Builders of DC motor drives, soft starters and heater controls need a dual thyristor power module: two thyristors in series, with the midpoint brought out, ready to screw to an earthed heat sink in a closed cabinet. It replaces separate thyristors and insulating hardware that fitters now assemble by hand. A fitter must be able to change it with ordinary tools.

The drive works on 400 V, 50 Hz mains. Each thyristor blocks 1600 V peak and carries 80 A mean in half-sine waves, with the mounting face at 85 °C. An outside fuse clears faults. Gate pulses reach 150 mA. Modules stand side by side on existing sinks, so the footprint is fixed. Four control leads come with the module and end in rings for M4 studs.

| Item | Target or limit |
|---|---|
| Volume | 50,000 a year |
| Factory cost | €12 at most |
| Footprint (module 20, TO-240AA) | 94 × 21 mm at most |
| Sink fixing | two M5 cap screws on 10 mm washers, 80 mm apart, up to 4 kN each |
| Height over terminal screws, without cables | 40 mm at most |
| Mass with leads | 140 g at most |
| Power connections | three M5, in a row at 20 mm pitch; lugs or bars up to 3 mm thick; 3 N m |
| Upward cable pull | 100 N per terminal |
| Control connections | quick-connect 2.8 × 0.8 mm (IEC 61210), 53 N on or off |
| Control leads | 200 mm or longer |
| Thermal resistance, junction to mounting face | 0.35 K/W per thyristor at most |
| Fault current | 1.7 kA for 10 ms |
| Insulation to sink | 2500 V AC for one minute |
| Surface path, outside live metal to earthed metal | 12 mm or more |
| Air gap between different poles outside | 5.5 mm or more |
| Plastics | UL 94 V-0 |

The designer's answer:

**Heat and width decide the stack**

An 80 A mean half-sine is 80 × π/2 = 126 A rms in each thyristor. The midpoint terminal serves both, so it sees 126 × √2 = 178 A. I expect about 105 W in each chip and 10 W in the copper. All of it must leave through the mounting face, across an insulator that holds 2500 V.

The footprint allows 21 mm of width. A 20 mm case with 2.2 mm lower walls leaves a 15.6 mm room. That takes a 15 mm ceramic with copper 13 mm wide on it, so the chip can be as wide as the copper, 13 mm square.

One way to build this is a dry stack, clamped by springs. At about 10 N/mm² on a 10 mm square contact, each chip needs 1 kN. Only 1.3 mm is left beside a chip, so the clamp bolts would have to stand along the length, where the terminals' feet and the links must go. I solder everything instead.

For the insulator I compare alumina with aluminium nitride, both 0.63 mm thick. Straight down through a 12 mm square, alumina at 24 W/mK gives 0.63/(24 × 0.144) = 0.18 K/W. Nitride gives about 0.03. The whole path with alumina comes to about 0.29 K/W, inside the limit, so the €12 aim decides for alumina.

Copper foil 0.3 mm thick is bonded to both faces. Three islands on top carry the circuit, 2 mm apart and 1 mm in from the ceramic's edge. The first holds chip 1's anode and the midpoint terminal, the second takes cathode 1, and the third holds chip 2's anode. In this shop the foils are blanked as plain rectangles and bonded in a jig, so no etching line is needed.

Copper expands far more than silicon, so each chip lies between nickel-plated molybdenum plates: a 12 mm spacer below and a 10 mm plate above, with a 4 mm hole for the gate. Both stay inside the chip's edge.

Aluminium wires could lead the current off the cathodes. The strip I choose has 6.5 × 1.21 = 7.9 mm² of section, which equals more than sixty 0.4 mm wires, each with two welds. One stamped copper bridge per chip does it with two solder joints. The second bridge is longer and crosses the middle island back to the first. Its arm is 5 mm wide, which leaves 1.1 mm to the parts of the other pole beside it, under gel.

**A base that ends up flat**

The baseplate is nickel-plated copper, 90.5 × 17.8 × 3.04 mm and 42 g. A 5 mm plate would be stiffer but adds 27 g, and the module would then weigh about 159 g with its leads. As it cools from soldering, copper shrinks more than the ceramic on top and pulls its ends down. So the plate is blanked and then coined to a 2500 mm radius under the ceramic, which lifts it about 0.3 mm at the mounting holes, and the soldering draws it flat. Only 2.1 mm of copper is left outside each mounting hole, less than the thickness, so the holes are drilled.

A mounting screw may pull 4 kN. Plastic would creep under that, so a brass bush takes it to the copper. Its 9 mm outside and 7.3 mm bore leave 21.8 mm², or 184 MPa. The bushes are turned and moulded into the housing, and a waist in each holds the housing down.

**Terminals that are soldered first and folded last**

Terminals moulded into the lid would save a step, but their feet would then have to be soldered inside a closed case. I solder copper strips with upright tops along with the chips, pass the lid with its nuts over them and fold the strips over. They are 10 × 0.91 mm, stamped in a progressive die and nickel-plated. Each has a loop above its foot, so that small movements of the leg bend copper and spare the solder.

The M5 nuts are turned from brass hexagon, closed below and moulded into the lid, where a waist holds each of them. They stand 0.4 mm above it, so the screw clamps metal on metal. Under a 3 mm lug the M5 × 12 screw still has 6 mm of thread in the nut. With no lug its tip stops 1.2 mm above the nut's closed floor.

**Plastic and potting**

Housing, lid and tab holder are PBT-GF30 V0. It meets the flame class, and 50,000 a year pays for moulds. The main walls have 0.5° of draft, and there are no undercuts apart from the keyed inserts. The four control tabs are tinned brass, stamped, and moulded into their own small holder. That lets the inner wires be soldered to them while the holder is still above the case.

Silicone gel fills the case to 14.5 mm above the sink and covers the bridges by 6.7 mm. Gel alone would hold neither terminals nor lid, so an epoxy cap 5.5 mm thick goes over it, cast at 125 °C. The gel shrinks back about 1 mm on cooling and so keeps room to swell. The epoxy runs through a 2 mm hole in each leg and grips the lid's rails and nut bosses.

Chips, screws, washers, receptacles, ring lugs, sleeves and boots are bought. The leads are 243 mm of 0.5 mm² wire, ample for 150 mA.

The order is: bond the foils to the ceramic; solder base, ceramic, chips, bridges, terminals and inner wires under vacuum in one jig; glue on the housing; wire and seat the tab holder; pour and cure the gel; cast the epoxy and set the lid into it while wet; fold the terminals; test; then add washers, screws, label and leads.

**Check against the brief**

- Footprint: met, 93 × 20.1 mm over the label. Height: met, 35.4 mm over the screw heads. Mass: met, about 132 g with leads.
- Sink fixing: met only with the module centred on its screws. The bushes sit at 80 mm, and a 10 mm washer then clears the end wall by about 0.4 mm, less than the 0.65 mm that a screw can shift in its hole. This stays open: before release the end walls must move in by 0.3 mm, or the base's holes shrink from 6.3 to 5.5 mm. M6 washers don't fit. The 4 kN is met: it puts 184 MPa in a bush, and half-hard C360 yields at about 310 MPa.
- Power connections: pitch and lug thickness met. The 3 N m torque is to be tested, since it ends in lid bosses set 4.3 mm into the epoxy.
- Cable pull: to be tested. With loose nuts, 100 N would put a moment of 100 × 6 = 600 N mm in the fold, and its section of 8.2 × 0.91²/6 = 1.13 mm³ would see 530 MPa, above the yield of even hard copper. A 1.2 mm strip would bring that down to 305 MPa, but the loop over the solder would be more than twice as stiff. I keep the thin strip, and heavy cables need a support close by. The nuts are moulded into the lid, so that lid and epoxy take the 100 N instead of the fold. Above a nut's foot the plastic bears on 55 − 34 = 21 mm², at 5 N/mm². The sides of a boss have 36 × 3.5 = 126 mm² in the epoxy, at 0.8 N/mm². Both are low, but PBT bonds poorly. That costs more than loose nuts, and their hold and the lid's have to be tested, the lid's with all three terminals pulled at once.
- Control connections: width, thickness and latch hole met. The hole lies 1.5 mm from the tip, within the standard's 1.3 to 1.8 mm, and the supplied receptacles latch there. At 3 mm, others might not latch. A 53 N push is met: it puts 35 MPa on the plastic under a tab's wings, and PBT-GF30 breaks at about 120 MPa. Pulling off is to be tested. Leads: met, 243 mm of wire and rings with 4.3 mm holes for the M4 studs.
- Thermal resistance: 0.29 K/W estimated, to be tested. With 110 W per chip that puts the junction at 85 + 110 × 0.29 = 117 °C.
- Fault current: the thinnest copper, a 3.9 mm² island, sees 1700/3.9 = 436 A/mm² at the peak of a 10 ms half-sine and warms by about 6 K. The chip itself is to be tested.
- Insulation: to be tested. The shortest way from an island round the ceramic's edge to the base is 1 + 0.63 + 0.4 = 2.0 mm, under gel.
- Surface path to earthed metal: met. The nearest pair is a control tab and a mounting screw's head, about 16 mm even by the shortest way through air.
- Air gap between poles: met at the power terminals, with 7.5 mm between them and about 6.6 mm from the last one to a fitted receptacle. Met at the two gate tabs only with boots on: bare tabs stand 5.5 mm apart, receptacles only 3.7 mm at their crimped barrels. Insulating boots cover these two, and so that this isn't left to the fitter, the gate leads are supplied with the boots already there. A boot reaches 3.5 mm past its barrel, which makes the way through air 3.5 + 2.8 + 3.5 = 9.8 mm, and the lid's rib stands between the mouths. The cathode receptacles go without, because the boots' collars are 4.8 mm wide and neighbouring tabs only 3.9 mm apart. All four leads are made up with the same parts, so on these two the boot stays back on the ring lug's sleeve.
- Flame class: met for the three moulded plastics; potting, label, boots and the leads' insulation are to be tested. The sleeves are drawn in LDPE, which burns, and must change to a flame-retardant V-0 tube.
- Ratings: the chips are bought for 1600 V and 80 A mean; the finished module is to be tested. Changing it: met, with five screws and four push-on leads. Factory cost: not costed, so parts and work have to be priced against the €12 before release.

One more trade-off is current density. The midpoint terminal runs at 178/7.3 = 24 A/mm² at its anchor hole. That is far above what a free bar may carry, and relies on short strips that are cooled at both ends. It needs a temperature test at full load.

design.py (build123d, millimetres) builds the pieces and their assembly, and ends with product, the parts list, where each made piece names the folder of its shop programs. Its other words: bodies: what moves as one, the first standing still; joins: how the copies of a body hold; joints: a tree, each at 0 in the pose drawn; stops: copies that meet at the end of a range; order: each copy with the way it comes from, and how far; show: about six seconds of the product at work; stands: false if it is held, hung or bolted down; mounted: what a wall, door or bench holds; set: formed after fitting; comes_out: pulls right out; part_of: the larger machine; in_place: wound, tied or threaded where it sits; yearly: how many are made in a year; spec: the ratings, loads, sizes and flows of such a product; tools: tool points with their payload; harnesses: wires and cables with their ends, holds and runs, cut to length.

FILE: design.py
"""Dual thyristor power module, 80 A, 1600 V, with its four loose control leads."""
from functools import cache
from itertools import pairwise
from math import pi, radians, tan

from build123d import *


DRAFT = 0.5
SLOPE = tan(radians(DRAFT))
PLAY = 0.15  # a side, between moulded pieces
ON = (Align.CENTER, Align.CENTER, Align.MIN)

# Base and bushes mate with a heat sink: module 20 (TO-240AA), two holes 6.3 at 80 for cap screws M5 on washers ISO 7089
BASE_L, BASE_W, BASE_T, BASE_R = 90.5, 17.8, 3.04, 1.5
BOW_R = 2500  # coined under the substrate: the ends stand 0.3 high until the soldering draws them down
MOUNT_PITCH, MOUNT_D = 80, 6.3
MOUNTS = [(-MOUNT_PITCH / 2, 0), (MOUNT_PITCH / 2, 0)]
BUSH_D, BUSH_BORE, BUSH_PROUD = 9, 7.3, 0.4
FLANGE_D, FLANGE_H, WAIST_W = 10.4, 2.5, 1.3
BUSHES = [Pos(x, y, BASE_T) for x, y in MOUNTS]

# Housing
CASE_L, CASE_W, WALL = 93, 20, 1.5
BOX_L, SKIRT_Z, SEAM_Z = 69, 1.3, 22
SEAM_W = CASE_W - 2 * SLOPE * (SEAM_Z - SKIRT_Z)
CHEEK_T, CHEEK_Z, FLOOR_Z, CORNER_R = 2, 10.5, 6.5, 0.3
BUSH_H = FLOOR_Z + BUSH_PROUD - BASE_T
ROOM_L, ROOM_W, SHELF_Z = BOX_L - 2 * WALL, 15.6, 18.5  # the long walls are thicker under the shelf
CORING_L, CORING_W, CORING_Y = 9, 1.6, 7  # under the floors
END_GAP, BEAD = 0.3, 0.4  # play at the base's ends, and the groove for the glue over its long edges

# Lid
TOP_Z, STEP_X, STEP_Z = 28.5, 24.7, 25.5
GROOVE_X, GROOVE_W, GROOVE_DEPTH = (-16.3, 3.7), 2.5, 2
RIB_W, RIB_NOSE = 1.6, 2.3
SLOT_W, SLOT_L = 1.4, 12
WELL_X, WELL_Y, WELL_L, WELL_W, KEY_DEPTH = 29.5, 5.1, 5.6, 7.2, 1
DECK_T, GROOVE_WALL, SPIGOT_T, SPIGOT_H, TONGUE_H, LEAD_IN = 1.7, 1.1, 0.9, 2.8, 1.5, 0.8
BOSS_AF, BOSS_Z = 10.4, 16.7  # round the nuts
LABEL_X, LABEL_Z, LABEL_L, LABEL_H, LABEL_T = -0.7, 14.5, 50, 21.5, 0.1

# Direct bonded copper substrate: sizes and spans in x
SOLDER = 0.1  # each soldered joint is drawn as the gap that its solder fills
CERAMIC_X, CERAMIC_W, CERAMIC_T = (-30.5, 28.5), 15, 0.63
FOIL_T, FOIL_R, MARGIN = 0.3, 0.4, 1
FOIL_X, FOIL_Y = (CERAMIC_X[0] + MARGIN, CERAMIC_X[1] - MARGIN), CERAMIC_W / 2 - MARGIN
ISLAND_X = [(FOIL_X[0], -4), (-2, 7), (9, FOIL_X[1])]  # anode 1 with cathode 2, cathode 1, anode 2
FOIL_Z = BASE_T + SOLDER
CERAMIC_Z = FOIL_Z + FOIL_T
ISLAND_Z = CERAMIC_Z + CERAMIC_T
STACK_Z = ISLAND_Z + FOIL_T + SOLDER

# Chips between molybdenum plates (0.29 K/W each: 117 C at 105 W and 5 W from the copper, on a base at 85 C)
CHIP_X = (-15.6, 15.6)
SPACER_A, SPACER_T, CHIP_A, CHIP_T, PLATE_A, PLATE_T, PLATE_R, GATE_HOLE = 12, 0.46, 13, 0.4, 10, 0.91, 0.8, 4
CHIP_Z = STACK_Z + SPACER_T + SOLDER
PLATE_Z = CHIP_Z + CHIP_T + SOLDER

# Bridges from the cathodes; the long one returns over the cathode island, beside the foot of terminal 2
BRIDGE_T, BRIDGE_ANGLE, BRIDGE_FOOT, BRIDGE_REACH, RETURN_REACH = 1.21, 45, 4.3, 17.8, 23.9
BRIDGE_RISE = PLATE_Z + PLATE_T + SOLDER - STACK_Z
FOOT_Y, RETURN_Y = (-6.3, 0.2), (-6.3, -1.3)

# Power terminals mate with M5 cable lugs or bars, at 20 pitch
TERMINAL_PITCH = 20
TERMINAL_X = [-25.5 + k * TERMINAL_PITCH for k in range(3)]
STRAP_W, STRAP_T, STRAP_TIP, STRAP_CHAMFER = 10, 0.91, 6, 1
LEG_X, BEND_R, NECK_W, STRAP_LIFT = 6, 1.1, 8.2, 0.4
K = 0.38  # neutral line in a tight bend
EYE_L, EYE_W = 6.5, 5.5  # the slot takes up 0.75 each way of the heights under the fold
TOE_X, RELIEF_X, RELIEF_Z, CRANK_Z = 2.3, 7, 5, (7, 9)  # foot and relief bend, from the leg
COMMON_Y = (-STRAP_W / 2, STRAP_W / 2)  # terminal 1 carries both thyristors' current, on a foot of full width
STRAP_Z = TOP_Z + STRAP_LIFT
FOLD_R, FOLD_Z = BEND_R + STRAP_T / 2, STRAP_Z + STRAP_T / 2 - STACK_Z  # on the centre line, over the foot
NECK_Z, NECK_L = FOLD_Z - FOLD_R, pi / 2 * (BEND_R + K * STRAP_T)
EYE_Z = NECK_Z + NECK_L + LEG_X - FOLD_R  # the screw's slot, before folding

# Potting: the epoxy cap is cast on the hot gel, which shrinks back from it and so keeps room to swell
GEL_Z, CAP_Z = 14.5, (15.5, 21)
ANCHOR_D, ANCHOR_Z = 2, sum(CAP_Z) / 2 - STACK_Z  # the epoxy runs through this hole in each leg

# Terminal screws M5 x 12 with their washers
THREAD_D, THREAD_PITCH, SCREW_L, HEX_AF, HEAD_H = 5, 0.8, 12, 8, 3.5
DISH_D, DISH_DEPTH, CROSS_D, CROSS_W, CROSS_DEPTH, CROSS_ANGLE = 6.8, 0.3, 5, 1.1, 2.8, 58
WASHER_OD, WASHER_ID, WASHER_T = 12, 5.5, 0.8
SPLIT_OD, SPLIT_ID, SPLIT_T, SPLIT_GAP = 7.7, 5.1, 1.3, 0.25
NUT_H, NUT_BORE, NUT_THREAD, NUT_FOOT, NUT_WAIST_H, NUT_WAIST_D = 11.2, 10.2, 9.2, 1.5, 6.5, 6.6  # closed below
HEAD_TURN, SPLIT_TURN = (5, -25, 5), -55
WASHER_Z = STRAP_Z + STRAP_T
HEAD_Z = WASHER_Z + WASHER_T + SPLIT_T

# Control tabs K1, G1, G2, K2 mate with quick-connect receptacles 2.8 x 0.8, IEC 61210; tinned, they are 0.78 thick
TAB_W, TAB_T, TAB_PITCH, TAB_TOP, TAB_CHAMFER, DETENT_D, DETENT_DOWN = 2.8, 0.76, 3.9, 29.7, 0.6, 1.2, 1.5
TIP_T, TIP_L = 0.35, 1.2  # lead-in of 10 degrees, coined on both faces
TAB_Y = [side * WELL_Y + way * TAB_PITCH / 2 for side in (-1, 1) for way in (-1, 1)]
TABS = [Pos(WELL_X, y, TAB_TOP) * Rot(X=90) for y in TAB_Y]  # G1 and G2 stand 5.5 apart in air
TAB_L, TAIL_DOWN, TAB_R = 17.7, 16.3, 0.4  # the tail has an eye for its wire
HOLDER_X, HOLDER_W = (25, ROOM_L / 2 - PLAY), 17.4
WING_W, WING_H, WING_DOWN = 4.8, 1, TAB_TOP - SEAM_Z + 1.2

# Ends of the leads: ring lugs for M4 studs, receptacles 2.8 x 0.8
RING_OD, RING_ID, RING_T, RING_BLEND, LUG_L, BARREL_D, BARREL_L, CRIMP_D = 8.2, 4.3, 0.5, 2, 11.5, 2.6, 2.5, 1.9
SLEEVE_D, SLEEVE_L, SLEEVE_FROM, STRAIGHT_L = 3.6, 13.5, 4.3, 30  # the coil ends 30 from the ring's centre
SOFT_TIGHT = 0.08  # sleeve on barrel, boot on sleeve or receptacle
BOOT_L, BOOT_W, BOOT_H, BOOT_R, BOOT_WALL, BOOT_FROM = 20.5, 4.32, 3.12, 1, 0.3, 9.5  # its mouth passes the barrel and grips the receptacle's sides; the last from the ring's centre, on the cathode leads
COLLAR_D, COLLAR_X, FLARE_L = 4.8, (-5, -8), 2.5
SOCKET_L, SOCKET_BOX_L, SOCKET_W, SOCKET_H, SOCKET_T = 17, 7.5, 3.8, 2, 0.3
LANCE_L, LANCE_W, SLIT_W, DIMPLE_D, DIMPLE_H, MOUTH_L = 6, 2, 0.2, 0.8, 0.15, 1

# Each lead as it lies: colour, receptacle (place, heading, rise, roll), lug (place, heading), way of the coil
LEAD_L = 243
LEADS = [
    ("red", ((-38, -48.5, 3), 135, -3, 90), ((50.5, -43, 6.5), 26),
     [(-31, -55, 5.5), (-22.5, -61, 5.5), (-13.5, -66, 2.5), (-4, -68, 4), (5.5, -65.5, 6.5), (13, -58.5, 7.5), (15.5, -49, 6.5),
      (14, -38.5, 4), (10, -28.5, 2.5), (3.5, -21, 2), (-5.5, -18.5, 2), (-15.5, -21, 2), (-24, -27, 1.5), (-30, -35, 1.5),
      (-32.5, -44.5, 1), (-31, -54.5, 1), (-25, -62, 4), (-16, -64.5, 7), (-5.5, -62.5, 6.5), (4.5, -60, 5), (14.5, -59, 6)]),
    ("white", ((-31.5, -43.5, 7.8), 126, 5, 200), ((55, -31, 2.4), 39),
     [(-26, -52, 5.5), (-20, -60, 3), (-12, -65, 1), (-2.5, -66.5, 2.5), (6.5, -62.5, 6), (12.5, -54.5, 8), (13.5, -44.5, 6.5),
      (10, -34.5, 3.5), (3.5, -26, 1.5), (-5.5, -21.5, 1), (-15.5, -23.5, 1), (-23.5, -29.5, 1), (-29, -38, 1), (-31, -48, 2),
      (-29.5, -58, 4), (-23.5, -65, 7), (-14, -67, 8.5), (-4.5, -64.5, 6.5), (4, -60.5, 3), (13, -57, 1.5), (23, -54.5, 2)]),
    ("white", ((-42.5, -38, 2.6), 118, 0, 190), ((54.5, -22.5, 4.6), 41),
     [(-37, -46.5, 4.5), (-29.5, -54.5, 7.5), (-20, -60, 5.5), (-12, -64.5, 3), (-3, -66, 4.5), (5, -61, 7), (8.5, -52, 7),
      (7.5, -41.5, 5.5), (3, -32.5, 4.5), (-5, -27.5, 4), (-15, -28, 4.5), (-24, -33, 4.5), (-30.5, -41, 4), (-33, -50.5, 3),
      (-30.5, -60.5, 3.5), (-23, -66.5, 5.5), (-13, -67, 6), (-3.5, -63, 4), (5, -58, 2), (14.5, -53, 2), (23.5, -48.5, 4)]),
    ("red", ((-34, -46, 4.5), 108, -11, 175), ((42.5, -27, 2.4), 39),
     [(-28.5, -54.5, 4.5), (-21, -61.5, 2), (-13, -67.5, 1), (-3.5, -68.5, 1.5), (6, -64.5, 2), (12.5, -57, 3.5), (14.5, -48, 4),
      (12.5, -38, 2), (8, -28, 1), (0.5, -22, 2), (-9, -20.5, 3), (-19, -23.5, 3.5), (-27.5, -28.5, 3), (-34, -36, 2),
      (-36, -45.5, 1.5), (-33, -56, 1), (-25.5, -63.5, 2.5), (-15.5, -65.5, 5), (-6, -61.5, 4), (2.5, -56, 2), (11, -51.5, 2)]),
]


def bent_strip(points, thickness):
    """Section of a strip that is bent along a centre line."""
    with BuildSketch() as section:
        with BuildLine():
            FilletPolyline(*points, radius=BEND_R + thickness / 2)
        trace(line_width=thickness)
    return section.sketch


def corners(xs, ys):
    """Outline of the rectangle between two x and two y."""
    return [(xs[0], ys[0]), (xs[1], ys[0]), (xs[1], ys[1]), (xs[0], ys[1])]


def centred(length, width):
    return corners((-length / 2, length / 2), (-width / 2, width / 2))


def make_baseplate():
    """Flat, as it is once the substrate is soldered on; it is made with the bow BOW_R."""
    with BuildPart() as base:
        with BuildSketch():
            RectangleRounded(BASE_L, BASE_W, BASE_R)
            with Locations(*MOUNTS):
                Circle(MOUNT_D / 2, mode=Mode.SUBTRACT)
        extrude(amount=BASE_T)
    return base.part


def make_bush():
    """The mounting screw clamps it on the base (4 kN: 184 MPa in its wall, 93 on the copper); its waist holds the housing down."""
    with BuildPart() as bush:
        Cylinder(FLANGE_D / 2, FLANGE_H, align=ON)
        with Locations((0, 0, FLANGE_H / 2)):
            Cylinder(FLANGE_D / 2, WAIST_W, mode=Mode.SUBTRACT)
        Cylinder(BUSH_D / 2, BUSH_H, align=ON)
        Hole(BUSH_BORE / 2)
    return bush.part


def housing_room():
    with BuildPart() as room:
        with BuildSketch(Plane.XY.offset(BASE_T)):
            RectangleRounded(ROOM_L, ROOM_W, CORNER_R)
        extrude(amount=SHELF_Z - BASE_T, taper=DRAFT)
    return room.part


def housing_mouth():
    """Over the shelf; takes the lid's rails, and the tab holder in two notches."""
    with BuildPart() as mouth:
        with BuildSketch(Plane.XY.offset(SEAM_Z)):
            Rectangle(ROOM_L, SEAM_W - 2 * WALL)
            Polygon(*corners((HOLDER_X[0] - PLAY, ROOM_L / 2), (-HOLDER_W / 2 - PLAY, HOLDER_W / 2 + PLAY)), align=None)
        extrude(amount=SHELF_Z - SEAM_Z, taper=DRAFT)
    return mouth.part


def housing_recess():
    """Takes the base and the bead of glue along its edges, and cores out the floors beside the bushes."""
    with BuildPart() as recess:
        with BuildSketch(Plane.XY.offset(SKIRT_Z)):
            RectangleRounded(BASE_L + 2 * END_GAP, BASE_W + 2 * PLAY, BASE_R)
        extrude(amount=BASE_T + BEAD - SKIRT_Z, taper=DRAFT)
        with BuildSketch(Plane.XY.offset(BASE_T)):
            Rectangle(CASE_L, BASE_W - 2 * BEAD)
        extrude(amount=BEAD, mode=Mode.SUBTRACT)
        with BuildSketch(Plane.XY.offset(BASE_T)):
            with GridLocations(MOUNT_PITCH, 2 * CORING_Y, 2, 2):
                SlotOverall(CORING_L, CORING_W)
        extrude(amount=FLOOR_Z - BASE_T - DECK_T, taper=2 * DRAFT)
    return recess.part


def make_housing(inserts=BUSHES):
    with BuildPart() as housing:
        with BuildSketch(Plane.XY.offset(SKIRT_Z)):
            RectangleRounded(CASE_L, CASE_W, CORNER_R)
        extrude(amount=SEAM_Z - SKIRT_Z, taper=DRAFT)
        with BuildSketch(Plane.XZ):  # slopes of the cheeks
            Polygon((BOX_L / 2, SEAM_Z), (CASE_L / 2, CHEEK_Z), (CASE_L / 2, SEAM_Z), align=None)
            mirror(about=Plane.YZ)
        extrude(amount=CASE_W, both=True, mode=Mode.SUBTRACT)
        with BuildSketch(Plane.XY.offset(SEAM_Z)):  # pockets for the mounting screws
            with GridLocations(CASE_L, 0, 2, 1):
                Rectangle(CASE_L - BOX_L, CASE_W - 2 * CHEEK_T)
        extrude(amount=FLOOR_Z - SEAM_Z, taper=DRAFT, mode=Mode.SUBTRACT)
        add(housing_mouth() + housing_room() + housing_recess(), mode=Mode.SUBTRACT)
        for place in inserts:
            with Locations(place):
                Cylinder(BUSH_D / 2, BUSH_H, align=ON, mode=Mode.SUBTRACT)
            add(place * make_bush(), mode=Mode.SUBTRACT)
    return housing.part


def lid_room():
    """The hollow under the deck, lower where the grooves cross it."""
    start, end, half = -BOX_L / 2 + WALL, STEP_X - DECK_T, SEAM_W / 2 - WALL - PLAY - SPIGOT_T
    with BuildPart() as room:
        with BuildSketch(Plane.XY.offset(SEAM_Z)) as plan:
            Polygon(*corners((start, end), (-half, half)), align=None)
            fillet(plan.vertices(), WALL / 2)
        extrude(amount=TOP_Z - DECK_T - SEAM_Z, taper=DRAFT)
        for place in TERMINALS:  # funnels that lead the upright terminals into their slots
            with BuildSketch(Plane(place * Pos(LEG_X, 0, TOP_Z - DECK_T) * Rot(X=90))):
                Polygon((BOSS_AF / 2 - LEG_X, 0), (SLOT_W / 2 + LEAD_IN - PLAY, 0), (SLOT_W / 2, LEAD_IN), (-SLOT_W / 2, LEAD_IN), align=None)
            extrude(amount=SLOT_L / 2, both=True)
        with BuildSketch(Plane.XZ) as ribs:
            with Locations(*[(x, TOP_Z - DECK_T - GROOVE_DEPTH) for x in GROOVE_X]):
                Trapezoid(GROOVE_W + 2 * GROOVE_WALL, DECK_T + GROOVE_DEPTH, 90 + DRAFT, align=(Align.CENTER, Align.MIN))
            chamfer(ribs.vertices().group_by(Axis.Y)[0], LEAD_IN)
        extrude(amount=CASE_W, both=True, mode=Mode.SUBTRACT)
    return room.part


def lid_bosses():
    with BuildPart() as bosses:
        with BuildSketch(Plane.XY.offset(TOP_Z - DECK_T)):
            with Locations(*TERMINALS):
                RegularPolygon(BOSS_AF / 2, 6, major_radius=False, rotation=30)
        extrude(amount=BOSS_Z - TOP_Z + DECK_T, taper=DRAFT)
        chamfer(bosses.edges().group_by(Axis.Z)[0], LEAD_IN)
    return bosses.part


@cache
def make_lid():
    """Set into the wet epoxy, which holds its rails and the bosses of the nuts."""
    with BuildPart() as lid:
        with BuildSketch(Plane.XY.offset(SEAM_Z)):
            RectangleRounded(BOX_L, SEAM_W, CORNER_R)
        extrude(amount=TOP_Z - SEAM_Z, taper=DRAFT)
        add(lid_room(), mode=Mode.SUBTRACT)
        with BuildSketch(Plane.XY.offset(SEAM_Z)):  # spigot rails between end wall and tab holder
            half = SEAM_W / 2 - WALL - PLAY
            Polygon(*corners((-BOX_L / 2 + WALL + PLAY, HOLDER_X[0] - END_GAP), (half - SPIGOT_T, half)), align=None)
            mirror(about=Plane.XZ)
        extrude(amount=-SPIGOT_H)
        with BuildSketch(Plane.XY.offset(SEAM_Z)):  # tongue in the holder's groove: 8 of creepage from G1 to G2
            Polygon(*corners(HOLDER_X, (-RIB_W / 2, RIB_W / 2)), align=None)
        extrude(amount=-TONGUE_H, taper=DRAFT)
        add(lid_bosses())
        top = Plane.XY.offset(TOP_Z)
        for place in NUTS:  # moulded round them
            with Locations(place):
                Cylinder(NUT_WAIST_D / 2, NUT_H, align=ON, mode=Mode.SUBTRACT)
            add(place * make_nut(), mode=Mode.SUBTRACT)
        with BuildSketch(top):  # slots for the terminals
            with Locations(*TERMINALS), Locations((LEG_X, 0)):
                Rectangle(SLOT_W, SLOT_L)
        extrude(amount=-DECK_T, mode=Mode.SUBTRACT)
        with BuildSketch(top):  # creepage grooves
            with Locations(*[(x, 0) for x in GROOVE_X]):
                Rectangle(GROOVE_W, CASE_W)
        extrude(amount=-GROOVE_DEPTH, taper=DRAFT, mode=Mode.SUBTRACT)
        with BuildSketch(top) as step:  # step on both sides of the rib
            Polygon(*corners((STEP_X, CASE_L / 2), (RIB_W / 2, CASE_W)), align=None)
            fillet(step.vertices(), CORNER_R)
            mirror(about=Plane.XZ)
        extrude(amount=TOP_Z - STEP_Z, dir=(0, 0, -1), mode=Mode.SUBTRACT)
        with BuildSketch(Plane.XZ):  # nose of the rib
            Polygon((BOX_L / 2 - RIB_NOSE, TOP_Z), (BOX_L / 2, TOP_Z - RIB_NOSE), (BOX_L / 2, TOP_Z), align=None)
        extrude(amount=RIB_W, both=True, mode=Mode.SUBTRACT)
        with BuildSketch(Plane.XY.offset(STEP_Z)):  # tab wells, each with a vee that keys a twin plug
            with Locations((WELL_X, -WELL_Y), (WELL_X, WELL_Y)):
                Rectangle(WELL_L, WELL_W)
                with Locations((-WELL_L / 2, 0)):
                    RegularPolygon(KEY_DEPTH, 4)
        extrude(amount=SEAM_Z - STEP_Z, taper=DRAFT, mode=Mode.SUBTRACT)
    return lid.part


def make_label():
    with BuildPart() as label:
        Box(LABEL_L, LABEL_H, LABEL_T, align=ON)
    return label.part


def make_substrate():
    with BuildPart() as substrate:
        with BuildSketch():
            Polygon(*corners(CERAMIC_X, (-CERAMIC_W / 2, CERAMIC_W / 2)), align=None)
        extrude(amount=CERAMIC_T)
    return substrate.part


BACK_FOIL, ISLAND_1, ISLAND_2, ISLAND_3 = (corners(span, (-FOIL_Y, FOIL_Y)) for span in (FOIL_X, *ISLAND_X))


def make_foil(outline):
    with BuildPart() as foil:
        with BuildSketch() as flat:
            Polygon(*outline, align=None)
            fillet(flat.vertices(), FOIL_R)
        extrude(amount=FOIL_T)
    return foil.part


def make_anode_spacer():
    with BuildPart() as spacer:
        with BuildSketch():
            RectangleRounded(SPACER_A, SPACER_A, PLATE_R)
        extrude(amount=SPACER_T)
    return spacer.part


def make_chip():
    with BuildPart() as chip:
        Box(CHIP_A, CHIP_A, CHIP_T, align=ON)
    return chip.part


def make_cathode_plate():
    with BuildPart() as plate:
        with BuildSketch():
            RectangleRounded(PLATE_A, PLATE_A, PLATE_R)
            Circle(GATE_HOLE / 2, mode=Mode.SUBTRACT)
        extrude(amount=PLATE_T)
    return plate.part


def bridge_outline(reach, arm):
    half = PLATE_A / 2
    return [(-half, -half), (0, -half), (half / 2, arm[0]), (reach, arm[0]), (reach, arm[1]), (half, arm[1]), (half, half), (-half, half)]


def make_bridge(reach, arm):
    high, low, heel = BRIDGE_RISE + BRIDGE_T / 2, BRIDGE_T / 2, reach - BRIDGE_FOOT
    knee = heel - BRIDGE_RISE / tan(radians(BRIDGE_ANGLE))
    with BuildPart() as bridge:
        with BuildSketch(Plane.XZ):
            add(bent_strip([(-PLATE_A / 2, high), (knee, high), (heel, low), (reach, low)], BRIDGE_T))
        extrude(amount=FOIL_Y, both=True)
        with BuildSketch():
            Polygon(*bridge_outline(reach, arm), align=None)
            Circle(GATE_HOLE / 2, mode=Mode.SUBTRACT)
        extrude(amount=2 * high, mode=Mode.INTERSECT)
    return bridge.part


@cache
def make_terminal(foot, fold):
    """The epoxy cap holds its leg, and the relief bend in the gel keeps what the cap yields off the soldered foot.
    Its top stands upright (fold 0) until the lid is on, and is then folded over the nut, toward +x (1) or -x (-1)."""
    eye = Plane((fold * LEG_X, 0, FOLD_Z), (fold, 0, 0), (0, 0, 1)) if fold else Plane((0, 0, EYE_Z), (0, 0, 1), (1, 0, 0))
    tip = eye.from_local_coords((STRAP_TIP, 0))
    relief = [(TOE_X, STRAP_T / 2), (RELIEF_X, STRAP_T / 2), (RELIEF_X, RELIEF_Z), (0, RELIEF_Z)]
    with BuildPart() as terminal:
        with BuildSketch(Plane.XZ):
            add(bent_strip([*relief, *([(0, FOLD_Z)] if fold else []), (tip.X, tip.Z)], STRAP_T))
        extrude(amount=FOIL_Y, both=True)
        with BuildSketch(Plane.YZ):  # cranked to its foot
            Polygon((foot[0], 0), (foot[1], 0), (foot[1], CRANK_Z[0]), (STRAP_W / 2, CRANK_Z[1]), (STRAP_W / 2, 2 * FOLD_Z),
                    (-STRAP_W / 2, 2 * FOLD_Z), (-STRAP_W / 2, CRANK_Z[1]), (foot[0], CRANK_Z[0]), align=None)
        extrude(amount=LEG_X + STRAP_TIP, both=True, mode=Mode.INTERSECT)
        chamfer(terminal.faces().sort_by_distance(tip)[0].edges().sort_by(SortBy.LENGTH)[:2], STRAP_CHAMFER)
        with Locations((0, 0, NECK_Z)), GridLocations(0, STRAP_W, 1, 2):
            Box(2 * FOLD_R, STRAP_W - NECK_W, NECK_L, align=ON, mode=Mode.SUBTRACT)
        with BuildSketch(eye):
            SlotOverall(EYE_L, EYE_W)
        with BuildSketch(Plane.YZ), Locations((0, ANCHOR_Z)):
            Circle(ANCHOR_D / 2)
        extrude(amount=STRAP_T, both=True, mode=Mode.SUBTRACT)
    return terminal.part


TAB_SIDE = [(TAB_W / 2, -TAB_L), (TAB_W / 2, -WING_DOWN - WING_H), (WING_W / 2, -WING_DOWN - WING_H), (WING_W / 2, -WING_DOWN),
            (TAB_W / 2, -WING_DOWN), (TAB_W / 2, -TAB_CHAMFER), (TAB_W / 2 - TAB_CHAMFER, 0)]
TAB_OUTLINE = TAB_SIDE + [(-x, y) for x, y in reversed(TAB_SIDE)]


@cache
def make_tab():
    with BuildPart() as tab:
        with BuildSketch() as flat:
            Polygon(*TAB_OUTLINE, align=None)
            fillet(flat.vertices(), TAB_R)
            with Locations((0, -DETENT_DOWN), (0, -TAIL_DOWN)):
                Circle(DETENT_D / 2, mode=Mode.SUBTRACT)
        extrude(amount=TAB_T / 2, both=True)
        with BuildSketch(Plane.YZ):  # lead-in
            Polygon((0, TIP_T / 2), (0, TAB_T / 2), (-TIP_L, TAB_T / 2), align=None)
            mirror(about=Plane.XZ)
        extrude(amount=TAB_W, both=True, mode=Mode.SUBTRACT)
    return tab.part


def make_tab_holder(inserts=TABS):
    """Moulded round the tabs; it sits in the housing's notches, and the epoxy cap beds it."""
    with BuildPart() as holder:
        with BuildSketch(Plane.XY.offset(SEAM_Z)):
            Polygon(*corners(HOLDER_X, (-HOLDER_W / 2, HOLDER_W / 2)), align=None)
        extrude(amount=SHELF_Z - SEAM_Z, taper=DRAFT)
        chamfer(holder.edges().group_by(Axis.Z)[0], CORNER_R)
        with BuildSketch(Plane.XY.offset(SEAM_Z)):
            Rectangle(CASE_L, RIB_W + 2 * PLAY)
        extrude(amount=-TONGUE_H - PLAY, taper=DRAFT, mode=Mode.SUBTRACT)
        for place in inserts:
            add(place * make_tab(), mode=Mode.SUBTRACT)
    return holder.part


def terminals():
    return [LEGS[0] * make_terminal(COMMON_Y, 1), *[place * make_terminal(FOOT_Y, -1) for place in LEGS[1:]]]


def make_gel():
    back = Pos(Z=FOIL_Z) * make_foil(BACK_FOIL)
    plates = [Pos(Z=z) * place * plate for z, plate in ((STACK_Z, make_anode_spacer()), (PLATE_Z, make_cathode_plate())) for place in CHIPS]
    bridges = [Pos(Z=STACK_Z) * CHIPS[0] * make_bridge(BRIDGE_REACH, FOOT_Y), Pos(Z=STACK_Z) * CHIPS[1] * make_bridge(RETURN_REACH, RETURN_Y)]
    under_gel = [back, *plates, *bridges, *terminals()]
    under_gel += [extrude(piece.faces().sort_by(Axis.Z)[0], SOLDER) for piece in under_gel]  # the solder under each
    under_gel += [extrude(plate.faces().sort_by(Axis.Z)[-1], SOLDER) for plate in plates]  # and on the plates
    under_gel += [Pos(Z=CERAMIC_Z) * make_substrate(), *[Pos(Z=ISLAND_Z) * make_foil(outline) for outline in (ISLAND_1, ISLAND_2, ISLAND_3)],
                  *[Pos(Z=CHIP_Z) * place * make_chip() for place in CHIPS], *[place * make_tab() for place in TABS]]
    with BuildPart() as gel:
        add(housing_room())
        split(bisect_by=Plane.XY.offset(GEL_Z), keep=Keep.BOTTOM)
        for piece in under_gel:
            add(piece, mode=Mode.SUBTRACT)
    return gel.part


def make_cap():
    """Seals the case, and locks terminals, tab holder and lid to the housing."""
    with BuildPart() as cap:
        add(housing_room() + housing_mouth())
        split(bisect_by=Plane.XY.offset(CAP_Z[0]), keep=Keep.TOP)
        split(bisect_by=Plane.XY.offset(CAP_Z[1]), keep=Keep.BOTTOM)
        for piece in (*terminals(), make_lid(), lid_bosses(), make_tab_holder(inserts=[]), *[place * make_tab() for place in TABS]):
            add(piece, mode=Mode.SUBTRACT)
    return cap.part


def hexagon(height):
    """Head or nut, with its corners chamfered."""
    with BuildPart() as blank:
        Cylinder(0.6 * HEX_AF, height, align=ON)
        chamfer(blank.edges().filter_by(GeomType.CIRCLE), 0.11 * HEX_AF)
        with BuildSketch():
            RegularPolygon(HEX_AF / 2, 6, major_radius=False)
        extrude(amount=height, mode=Mode.INTERSECT)
    return blank.part


def make_screw():
    with BuildPart() as screw:
        with Locations((0, 0, -SCREW_L)):
            Cylinder(THREAD_D / 2, SCREW_L, align=ON)
        chamfer(screw.edges().sort_by(Axis.Z)[0], THREAD_PITCH / 2)
        add(hexagon(HEAD_H))
        with Locations((0, 0, HEAD_H)):
            Hole(DISH_D / 2, DISH_DEPTH)
        for plane in (Plane.XZ, Plane.YZ):  # cross recess H2
            with BuildSketch(plane), Locations((0, HEAD_H - CROSS_DEPTH / 2)):
                Trapezoid(CROSS_D, CROSS_DEPTH, CROSS_ANGLE, rotation=180)
            extrude(amount=CROSS_W / 2, both=True, mode=Mode.SUBTRACT)
    return screw.part


def make_nut():
    """Moulded into the lid; its waist takes a cable's pull (100 N: 5 MPa on the plastic)."""
    with BuildPart() as nut:
        add(hexagon(NUT_H))
        with Locations((0, 0, NUT_FOOT)):
            Cylinder(0.6 * HEX_AF, NUT_WAIST_H, align=ON, mode=Mode.SUBTRACT)
        Cylinder(NUT_WAIST_D / 2, NUT_H, align=ON)
        with Locations((0, 0, NUT_H)):
            Hole(THREAD_D / 2, NUT_BORE)
    return nut.part


def make_flat_washer():
    with BuildPart() as washer:
        Cylinder(WASHER_OD / 2, WASHER_T, align=ON)
        Hole(WASHER_ID / 2)
    return washer.part


def make_split_washer():
    # Drawn pressed flat under the screw; free, it stands twice as high
    with BuildPart() as washer:
        Cylinder(SPLIT_OD / 2, SPLIT_T, align=ON)
        Hole(SPLIT_ID / 2)
        with Locations(Location((SPLIT_OD / 2, 0, SPLIT_T / 2), (20, 0, 0))):
            Box(SPLIT_OD / 2, SPLIT_GAP, 4 * SPLIT_T, mode=Mode.SUBTRACT)
    return washer.part


def crimp(length):
    """Closed barrels of a crimp terminal, on the insulation and on the strands; the wire leaves toward -x."""
    with BuildPart() as barrels:
        with BuildSketch(Plane.YZ):
            Circle(BARREL_D / 2)
        extrude(amount=BARREL_L)
        with BuildSketch(Plane.YZ), Locations((0, -CRIMP_D / 8)):
            RectangleRounded(CRIMP_D, 0.75 * CRIMP_D, CRIMP_D / 3)
        extrude(amount=length)
    return barrels.part


def make_ring_lug():
    with BuildPart() as lug:
        with BuildSketch(Plane.XY.offset(-RING_T)) as tongue:
            Circle(RING_OD / 2)
            Rectangle(LUG_L / 2, CRIMP_D, align=(Align.MAX, Align.CENTER))
            fillet(tongue.vertices().group_by(Axis.X)[1], RING_BLEND)
            Circle(RING_ID / 2, mode=Mode.SUBTRACT)
        extrude(amount=RING_T / 2, both=True)
        add(Pos(-LUG_L) * crimp(LUG_L - SLEEVE_FROM))
    return lug.part


def make_receptacle():
    with BuildPart() as socket:
        with BuildSketch(Plane.YZ.offset(SOCKET_L)):  # floor and two curls that spring onto the tab
            RectangleRounded(SOCKET_W, SOCKET_H, 2.5 * SOCKET_T)
            offset(amount=-SOCKET_T, mode=Mode.SUBTRACT)
            with Locations((0, SOCKET_H / 2)):
                Rectangle(3 * SOCKET_T, SOCKET_H / 2, align=(Align.CENTER, Align.MAX))
                Rectangle(SOCKET_T, SOCKET_H, mode=Mode.SUBTRACT)
        extrude(amount=-SOCKET_BOX_L)
        with BuildSketch(Plane.XZ):  # the curls are cut back to lead the tab in
            Polygon((SOCKET_L - MOUTH_L, 0), (SOCKET_L, 0), (SOCKET_L, MOUTH_L / 2), align=None)
        extrude(amount=2 * SOCKET_T, both=True, mode=Mode.SUBTRACT)
        with BuildSketch(Plane.XY.offset(-SOCKET_H / 2)), Locations((SOCKET_L - MOUTH_L, 0)):  # a slit frees the floor's sprung tongue
            Rectangle(LANCE_L, LANCE_W, align=(Align.MAX, Align.CENTER))
            Rectangle(LANCE_L - SLIT_W, LANCE_W - 2 * SLIT_W, align=(Align.MAX, Align.CENTER), mode=Mode.SUBTRACT)
        extrude(amount=SOCKET_T, mode=Mode.SUBTRACT)
        with Locations((SOCKET_L - SOCKET_BOX_L + DETENT_DOWN, 0, -SOCKET_H / 2)):  # its dimple latches in the tab's hole
            Cone(DIMPLE_D / 2 + SOCKET_T, DIMPLE_D / 4, SOCKET_T + DIMPLE_H, align=ON)
            Cone(DIMPLE_D / 2, DIMPLE_D / 4, DIMPLE_H, align=ON, mode=Mode.SUBTRACT)
        add(crimp(SOCKET_L - SOCKET_BOX_L))
    return socket.part


def make_sleeve():
    with BuildPart() as sleeve:
        with BuildSketch(Plane.YZ):
            Circle(SLEEVE_D / 2)
            Circle((BARREL_D - SOFT_TIGHT) / 2, mode=Mode.SUBTRACT)
        extrude(amount=-SLEEVE_L)
    return sleeve.part


def boot_form(less):
    """Round neck that flares to a flat mouth."""
    with BuildPart() as form:
        with BuildSketch(Plane.YZ.offset(COLLAR_X[1])) as neck:
            Circle((SLEEVE_D - SOFT_TIGHT) / 2 + BOOT_WALL - less)
        with BuildSketch(Plane.YZ.offset(COLLAR_X[1] - FLARE_L)) as mouth:
            RectangleRounded(BOOT_W - 2 * less, BOOT_H - 2 * less, BOOT_R - less)
        loft()
        extrude(neck.sketch, -COLLAR_X[1])
        extrude(mouth.sketch, FLARE_L - COLLAR_X[1] - BOOT_L)
    return form.part


def make_boot():
    """Cover for a receptacle: flush with its mouth on the gate leads, pushed back onto the lug's sleeve on the cathode leads."""
    with BuildPart() as boot:
        add(boot_form(0))
        with BuildSketch(Plane.YZ.offset(COLLAR_X[0])):
            Circle(COLLAR_D / 2)
        extrude(amount=COLLAR_X[1] - COLLAR_X[0] + BOOT_WALL)
        add(boot_form(BOOT_WALL), mode=Mode.SUBTRACT)
    return boot.part


def lying(place, heading, rise=0, roll=0):
    return Pos(*place) * Rot(Z=heading) * Rot(Y=-rise) * Rot(X=roll)

TERMINALS = [Pos(x) * Rot(Z=turn) for x, turn in zip(TERMINAL_X, (180, 0, 0))]
LEGS = [Pos((place * Pos(LEG_X, 0, STACK_Z)).position) for place in TERMINALS]
NUTS = [Pos(x, 0, STRAP_Z - NUT_H) * Rot(Z=30) for x in TERMINAL_X]
CHIPS = [Pos(x) * Rot(Z=turn) for x, turn in zip(CHIP_X, (0, 180))]
SOCKETS = [lying(*lead[1]) for lead in LEADS]
LUGS = [lying(*lead[2]) for lead in LEADS]
BOOTS = [LUGS[0] * Pos(-BOOT_FROM), *[place * Pos(SOCKET_L - BOOT_L) * Rot(Z=180) for place in SOCKETS[1:3]], LUGS[3] * Pos(-BOOT_FROM)]

if __name__ == "__main__":
    assembly = Compound(children=[
        Location() * make_baseplate(),  # Baseplate-1
        Pos(Z=FOIL_Z) * make_foil(BACK_FOIL),  # Back foil-1
        Pos(Z=CERAMIC_Z) * make_substrate(),  # Substrate-1
        Pos(Z=ISLAND_Z) * make_foil(ISLAND_1),  # Common island-1
        Pos(Z=ISLAND_Z) * make_foil(ISLAND_2),  # Cathode island-1
        Pos(Z=ISLAND_Z) * make_foil(ISLAND_3),  # Anode island-1
        *[Pos(Z=STACK_Z) * place * make_anode_spacer() for place in CHIPS],  # Anode spacer
        *[Pos(Z=CHIP_Z) * place * make_chip() for place in CHIPS],  # Thyristor chip
        *[Pos(Z=PLATE_Z) * place * make_cathode_plate() for place in CHIPS],  # Cathode plate
        Pos(Z=STACK_Z) * CHIPS[0] * make_bridge(BRIDGE_REACH, FOOT_Y),  # Cathode bridge-1
        Pos(Z=STACK_Z) * CHIPS[1] * make_bridge(RETURN_REACH, RETURN_Y),  # Return bridge-1
        LEGS[0] * make_terminal(COMMON_Y, 1),  # Common terminal-1
        *[place * make_terminal(FOOT_Y, -1) for place in LEGS[1:]],  # Power terminal
        Location() * make_tab_holder(),  # Tab holder-1
        *[place * make_tab() for place in TABS],  # Control tab
        Location() * make_housing(),  # Housing-1
        *[place * make_bush() for place in BUSHES],  # Mounting bush
        Location() * make_gel(),  # Gel-1
        Location() * make_cap(),  # Epoxy cap-1
        Location() * make_lid(),  # Lid-1
        *[place * make_nut() for place in NUTS],  # Nut
        *[Pos(x, 0, WASHER_Z) * make_flat_washer() for x in TERMINAL_X],  # Flat washer
        *[Pos(x, 0, WASHER_Z + WASHER_T) * Rot(Z=SPLIT_TURN) * make_split_washer() for x in TERMINAL_X],  # Split washer
        *[Pos(x, 0, HEAD_Z) * Rot(Z=turn) * make_screw() for x, turn in zip(TERMINAL_X, HEAD_TURN)],  # Terminal screw
        Pos(LABEL_X, SLOPE * (LABEL_Z - SKIRT_Z) - CASE_W / 2, LABEL_Z) * Rot(X=90 - DRAFT) * make_label(),  # Label-1
        *[place * make_receptacle() for place in SOCKETS],  # Receptacle
        *[place * make_ring_lug() for place in LUGS],  # Ring lug
        *[place * Pos(-SLEEVE_FROM) * make_sleeve() for place in (LUGS[0], LUGS[3])],  # Red sleeve
        *[place * Pos(-SLEEVE_FROM) * make_sleeve() for place in LUGS[1:3]],  # White sleeve
        *[place * make_boot() for place in BOOTS],  # Clear boot
    ])

UP = [0, 0, 1]
ISLANDS = ["Common island-1", "Cathode island-1", "Anode island-1"]
BRIDGES = ["Cathode bridge-1", "Return bridge-1"]
STRAPS = ["Common terminal-1", "Power terminal-1", "Power terminal-2"]
SLEEVES = ["Red sleeve-1", "White sleeve-1", "White sleeve-2", "Red sleeve-2"]


def copies(name, count):
    return [f"{name}-{n + 1}" for n in range(count)]


def down(*names, travel=45):
    return {"put": names, "from": UP, "travel": travel}


def inner_wire(net, on, at, tab, colour, length, way):
    """From a chip's gate or cathode, past the terminals' legs, to the tail of its tab.
    One end is soldered with the stack, the other while the holder is still above the housing"""
    tail = [WELL_X - TAB_W / 2, TAB_Y[tab - 1], TAB_TOP - TAIL_DOWN]
    return {"name": f"Inner wire {net}", "after": "@tabs",
            "ends": {"chip": {"on": on, "by": "solder", "at": at, "out": UP, "after": STRAPS[0]},
                     "tab": {"on": f"Control tab-{tab}", "by": "solder", "at": tail, "out": [-1, 0, 0]}},
            "runs": [{"via": ["chip", length, *way, "tab"], "dressed": True}],
            "wires": [[net, "chip.1", "tab.1", f"AWG26 PTFE {colour}", 0.15]]}


def loose_lead(n, net):
    colour, _, _, way = LEADS[n]
    socket, lug = SOCKETS[n], LUGS[n]
    coil = Spline(socket.position, *way, (lug * Pos(-STRAIGHT_L)).position, tangents=[-socket.x_axis.direction, lug.x_axis.direction])
    points = [coil @ (k / 60) for k in range(1, 54)] + [coil @ 1]  # the last stretch runs straight into the sleeve
    return {"name": f"Lead {net}",
            "ends": {"socket": {"on": f"Receptacle-{n + 1}", "drawn": f"Receptacle-{n + 1}", "by": "spade 2.8", "at": socket.position, "out": -socket.x_axis.direction},
                     "lug": {"on": f"Ring lug-{n + 1}", "drawn": f"Ring lug-{n + 1}", "by": "ring M4", "at": (lug * Pos(-LUG_L)).position, "out": -lug.x_axis.direction}},
            "runs": [{"via": ["socket", LEAD_L, *points, "lug"], "dressed": True}],
            "wires": [[net, "socket.1", "lug.1", f"0.5 mm2 {colour}", 0.15]]}


PLASTIC = {"material": "PBT-GF30 V0", "finish": "#1c2026 plastic"}
product = {
    "name": "Dual thyristor power module 80 A 1600 V",
    "yearly": 50000,
    "pieces": {
        "Baseplate": {"folder": "baseplate", "material": "copper ETP", "finish": "nickel", "set": True},  # fitted bowed, flat once soldered
        "Back foil": {"folder": "back_foil", "material": "copper OFHC", "finish": "copper"},
        "Substrate": {"folder": "substrate", "material": "ceramic Al2O3", "finish": "white ceramic"},
        "Common island": {"folder": "common_island", "material": "copper OFHC", "finish": "copper"},
        "Cathode island": {"folder": "cathode_island", "material": "copper OFHC", "finish": "copper"},
        "Anode island": {"folder": "anode_island", "material": "copper OFHC", "finish": "copper"},
        "Anode spacer": {"folder": "anode_spacer", "material": "molybdenum", "finish": "nickel"},
        "Thyristor chip": {"bought": "thyristor chip 13 x 13, centre gate, 1600 V 80 A, loss 105 W", "material": "crystal silicon", "finish": "dark grey", "grams": 0.16},
        "Cathode plate": {"folder": "cathode_plate", "material": "molybdenum", "finish": "nickel"},
        "Cathode bridge": {"folder": "cathode_bridge", "material": "copper ETP", "finish": "copper"},
        "Return bridge": {"folder": "return_bridge", "material": "copper ETP", "finish": "copper"},
        "Common terminal": {"folder": "common_terminal", "material": "copper ETP", "finish": "nickel", "set": True},
        "Power terminal": {"folder": "power_terminal", "material": "copper ETP", "finish": "nickel", "set": True},
        "Tab holder": {"folder": "tab_holder", **PLASTIC},
        "Control tab": {"folder": "control_tab", "material": "brass C260", "finish": "tin"},
        "Housing": {"folder": "housing", **PLASTIC},
        "Mounting bush": {"folder": "mounting_bush", "material": "brass C360", "finish": "nickel"},
        "Gel": {"folder": "gel", "material": "silicone gel", "finish": "clear"},
        "Epoxy cap": {"folder": "epoxy_cap", "material": "cast epoxy", "finish": "black plastic"},
        "Lid": {"folder": "lid", **PLASTIC},
        "Nut": {"folder": "nut", "material": "brass C360", "finish": "nickel",
                "threads": [{"male": False, "d": THREAD_D, "pitch": THREAD_PITCH, "from": [0, 0, NUT_H - NUT_THREAD], "to": [0, 0, NUT_H]}]},
        "Flat washer": {"bought": "flat washer M5, JIS B 1256, 5.5 x 12 x 0.8", "material": "steel", "finish": "nickel", "grams": 0.5},
        "Split washer": {"bought": "spring lock washer M5, GB/T 93, 5.1 x 7.7 x 1.3", "material": "spring steel", "finish": "nickel", "grams": 0.3},
        "Terminal screw": {"bought": "indented hexagon head screw M5 x 12, cross recess, GB/T 29.2", "material": "steel", "finish": "nickel", "grams": 2.9,
                           "threads": [{"male": True, "d": THREAD_D, "pitch": THREAD_PITCH, "from": [0, 0, 0], "to": [0, 0, -SCREW_L]}]},
        "Label": {"folder": "label", "material": "polyester film", "finish": "#b4bfca plastic"},
        "Receptacle": {"bought": "quick-connect receptacle 2.8 x 0.8, IEC 61210, open barrel, 0.5 mm2", "material": "brass C260", "finish": "tin", "grams": 0.3},
        "Ring lug": {"bought": "ring terminal M4, open barrel, 0.5 mm2", "material": "brass C260", "finish": "tin", "grams": 0.35},
        "Red sleeve": {"bought": "heat-shrink tube 4 x 13.5, red", "material": "LDPE", "finish": "#e8432f plastic", "grams": 0.07},
        "White sleeve": {"bought": "heat-shrink tube 4 x 13.5, white", "material": "LDPE", "finish": "white plastic", "grams": 0.07},
        "Clear boot": {"bought": "soft insulating boot for receptacle 2.8", "material": "PVC", "finish": "clear", "grams": 0.1},  # plasticised
    },
    "bodies": {"module": ["Baseplate-1"], **{f"screw {n}": [f"Terminal screw-{n}"] for n in (1, 2, 3)}},
    "joins": [
        *[[foil, "Substrate-1", "braze"] for foil in ["Back foil-1", *ISLANDS]],  # direct copper bonding in a furnace, with no filler
        ["Back foil-1", "Baseplate-1", "solder"],  # soft solder under vacuum, as all below
        *[[a, b, "solder"] for n, anode, cathode in ((1, ISLANDS[0], ISLANDS[1]), (2, ISLANDS[2], ISLANDS[0]))
          for a, b in pairwise([anode, f"Anode spacer-{n}", f"Thyristor chip-{n}", f"Cathode plate-{n}", BRIDGES[n - 1], cathode])],
        *[[terminal, island, "solder"] for terminal, island in zip(STRAPS, ISLANDS)],
        *[["Tab holder-1", tab, "overmould"] for tab in copies("Control tab", 4)],
        *[["Housing-1", bush, "overmould"] for bush in copies("Mounting bush", 2)],
        *[["Lid-1", nut, "overmould"] for nut in copies("Nut", 3)],
        ["Housing-1", "Baseplate-1", "glue"], ["Tab holder-1", "Housing-1", "glue"],  # silicone
        *[["Epoxy cap-1", held, "glue"] for held in ("Housing-1", *STRAPS, "Tab holder-1", "Lid-1")],
        ["Lid-1", "Housing-1", "glue"], ["Lid-1", "Tab holder-1", "glue"],  # a bead of the cap's epoxy on the seam and round the wells
        ["Gel-1", "Housing-1", "glue"],
        ["Label-1", "Housing-1", "glue"], ["Label-1", "Lid-1", "glue"],  # self-adhesive
        *[[sleeve, lug, "press"] for sleeve, lug in zip(SLEEVES, copies("Ring lug", 4))],  # shrunk on by heat
        *[[boot, held, "press"] for boot, held in zip(copies("Clear boot", 4), (SLEEVES[0], "Receptacle-2", "Receptacle-3", SLEEVES[3]))],  # pushed on by hand
    ],
    "joints": [{"name": f"terminal {n}", "type": "screw", "on": "module", "moves": f"screw {n}", "at": [x, 0, HEAD_Z], "axis": UP,
                "pitch": THREAD_PITCH, "range": [0, 12 * 360], "comes_out": True} for n, x in enumerate(TERMINAL_X, 1)],
    "stops": [{"joint": f"terminal {n}", "at": 0, "between": [f"Terminal screw-{n}", f"Split washer-{n}"]} for n in (1, 2, 3)],
    "harnesses": [
        inner_wire("K1", BRIDGES[0], [CHIP_X[0] + 4, -4, STACK_Z + BRIDGE_RISE + BRIDGE_T], 1, "red", 44, [(-10, -6, 12), (-4, -7, 12.5), (20, -7, 12.5)]),
        inner_wire("G1", "Thyristor chip-1", [CHIP_X[0], 0, CHIP_Z + CHIP_T], 2, "white", 52, [(-14, -1.5, 12), (-4, -6.6, 13.7), (20, -6.6, 13.7)]),
        inner_wire("G2", "Thyristor chip-2", [CHIP_X[1], 0, CHIP_Z + CHIP_T], 3, "white", 36, [(14, 0, 12), (9, 1, 13.3), (8.5, 5, 13.5), (13, 6.6, 13.6), (21, 6.6, 13.6)]),
        inner_wire("K2", BRIDGES[1], [CHIP_X[1] - 4, -3, STACK_Z + BRIDGE_RISE + BRIDGE_T], 4, "red", 36, [(8, -2, 11.7), (6, 3, 12), (10, 7, 12), (21, 7, 12.2)]),
        *[loose_lead(n, net) for n, net in enumerate(("K1", "G1", "G2", "K2"))],  # red for the cathodes, white for the gates
    ],
    "order": [
        {"group": "substrate", "steps": [{"put": ["Back foil-1"]}, down("Substrate-1"), down(*ISLANDS)]},
        {"group": "tabs", "steps": [{"put": copies("Control tab", 4)}, down("Tab holder-1")]},  # not put on, but moulded round the tabs
        {"group": "case", "steps": [{"put": copies("Mounting bush", 2)}, down("Housing-1")]},  # likewise round the bushes
        {"group": "lid", "steps": [{"put": copies("Nut", 3)}, down("Lid-1")]},  # and round the nuts
        {"put": ["Baseplate-1"]}, down("@substrate"),
        *[down(*copies(name, 2)) for name in ("Anode spacer", "Thyristor chip", "Cathode plate")], down(*BRIDGES),
        down(*STRAPS),  # the stack is soldered now, in a graphite jig that holds the terminals and the inner wires
        down("@case"), down("@tabs"),
        {"put": ["Gel-1"], "in_place": "poured"}, {"put": ["Epoxy cap-1"], "in_place": "poured"}, down("@lid"),
        # The lid goes on with its nuts past the upright terminals, which are folded before the washers come
        *[down(*copies(name, 3)) for name in ("Flat washer", "Split washer", "Terminal screw")],
        {"put": ["Label-1"], "from": [0, -1, 0], "travel": 5},
        # Sleeve and boot are threaded on the wire before its ends are crimped; the boot is then slid over a gate's receptacle, or up to a cathode's lug
        *[{"group": f"lug {n + 1}", "steps": [{"put": [f"Ring lug-{n + 1}"]}, *[{"put": [cover], "from": -lug.x_axis.direction, "travel": 12}
                                                                          for cover in ([SLEEVES[n], f"Clear boot-{n + 1}"] if n in (0, 3) else [SLEEVES[n]])]]}
          for n, lug in enumerate(LUGS)],
        *[{"group": f"socket {n}", "steps": [{"put": [f"Receptacle-{n}"]},
                                             {"put": [f"Clear boot-{n}"], "from": -SOCKETS[n - 1].x_axis.direction, "travel": SOCKET_L + 3}]} for n in (2, 3)],
        *[down(f"@lug {n}") for n in (4, 3, 2, 1)],
        down("@socket 3"), down("Receptacle-4"), down("@socket 2"), down("Receptacle-1"),
    ],
    "show": [*[{"move": {f"terminal {n}": 7 * 360}, "seconds": 1.2} for n in (1, 2, 3)],
             {"move": {f"terminal {n}": 0 for n in (1, 2, 3)}, "seconds": 2.4}],
    "part_of": "motor drive or soft starter, on its earthed heat sink", "stands": False, "mounted": ["Baseplate-1"],
    "spec": {"mates": [["Baseplate-1", "module 20"], *[[screw, "stud M5"] for screw in copies("Terminal screw", 3)],
                       *[[tab, "quick-connect tab 2.8"] for tab in copies("Control tab", 4)], *[[lug, "lug M4"] for lug in copies("Ring lug", 4)]],
             "loads": [{"joint": "terminal 1", "newton_metres": 3}, {"on": "Mounting bush-1", "newtons": 4000, "way": [0, 0, -1]},
                       {"on": "Nut-2", "newtons": 100, "way": UP},
                       {"on": "Control tab-1", "newtons": 53, "way": [0, 0, -1]}, {"on": "Control tab-4", "newtons": 53, "way": UP}],
             "swap": {"pull": UP, "grip": "Housing-1", "live": False, "tools": True},
             # Volts are the peak blocking voltage, for 400 V mains; amps a thyristor's mean; ka its surge for 10 ms
             "volts": 1600, "amps": 80, "hz": 50, "ka": 1.7, "watts_lost": 220, "cooling": "base on a heat sink", "ip": 0, "grams": 122},
}
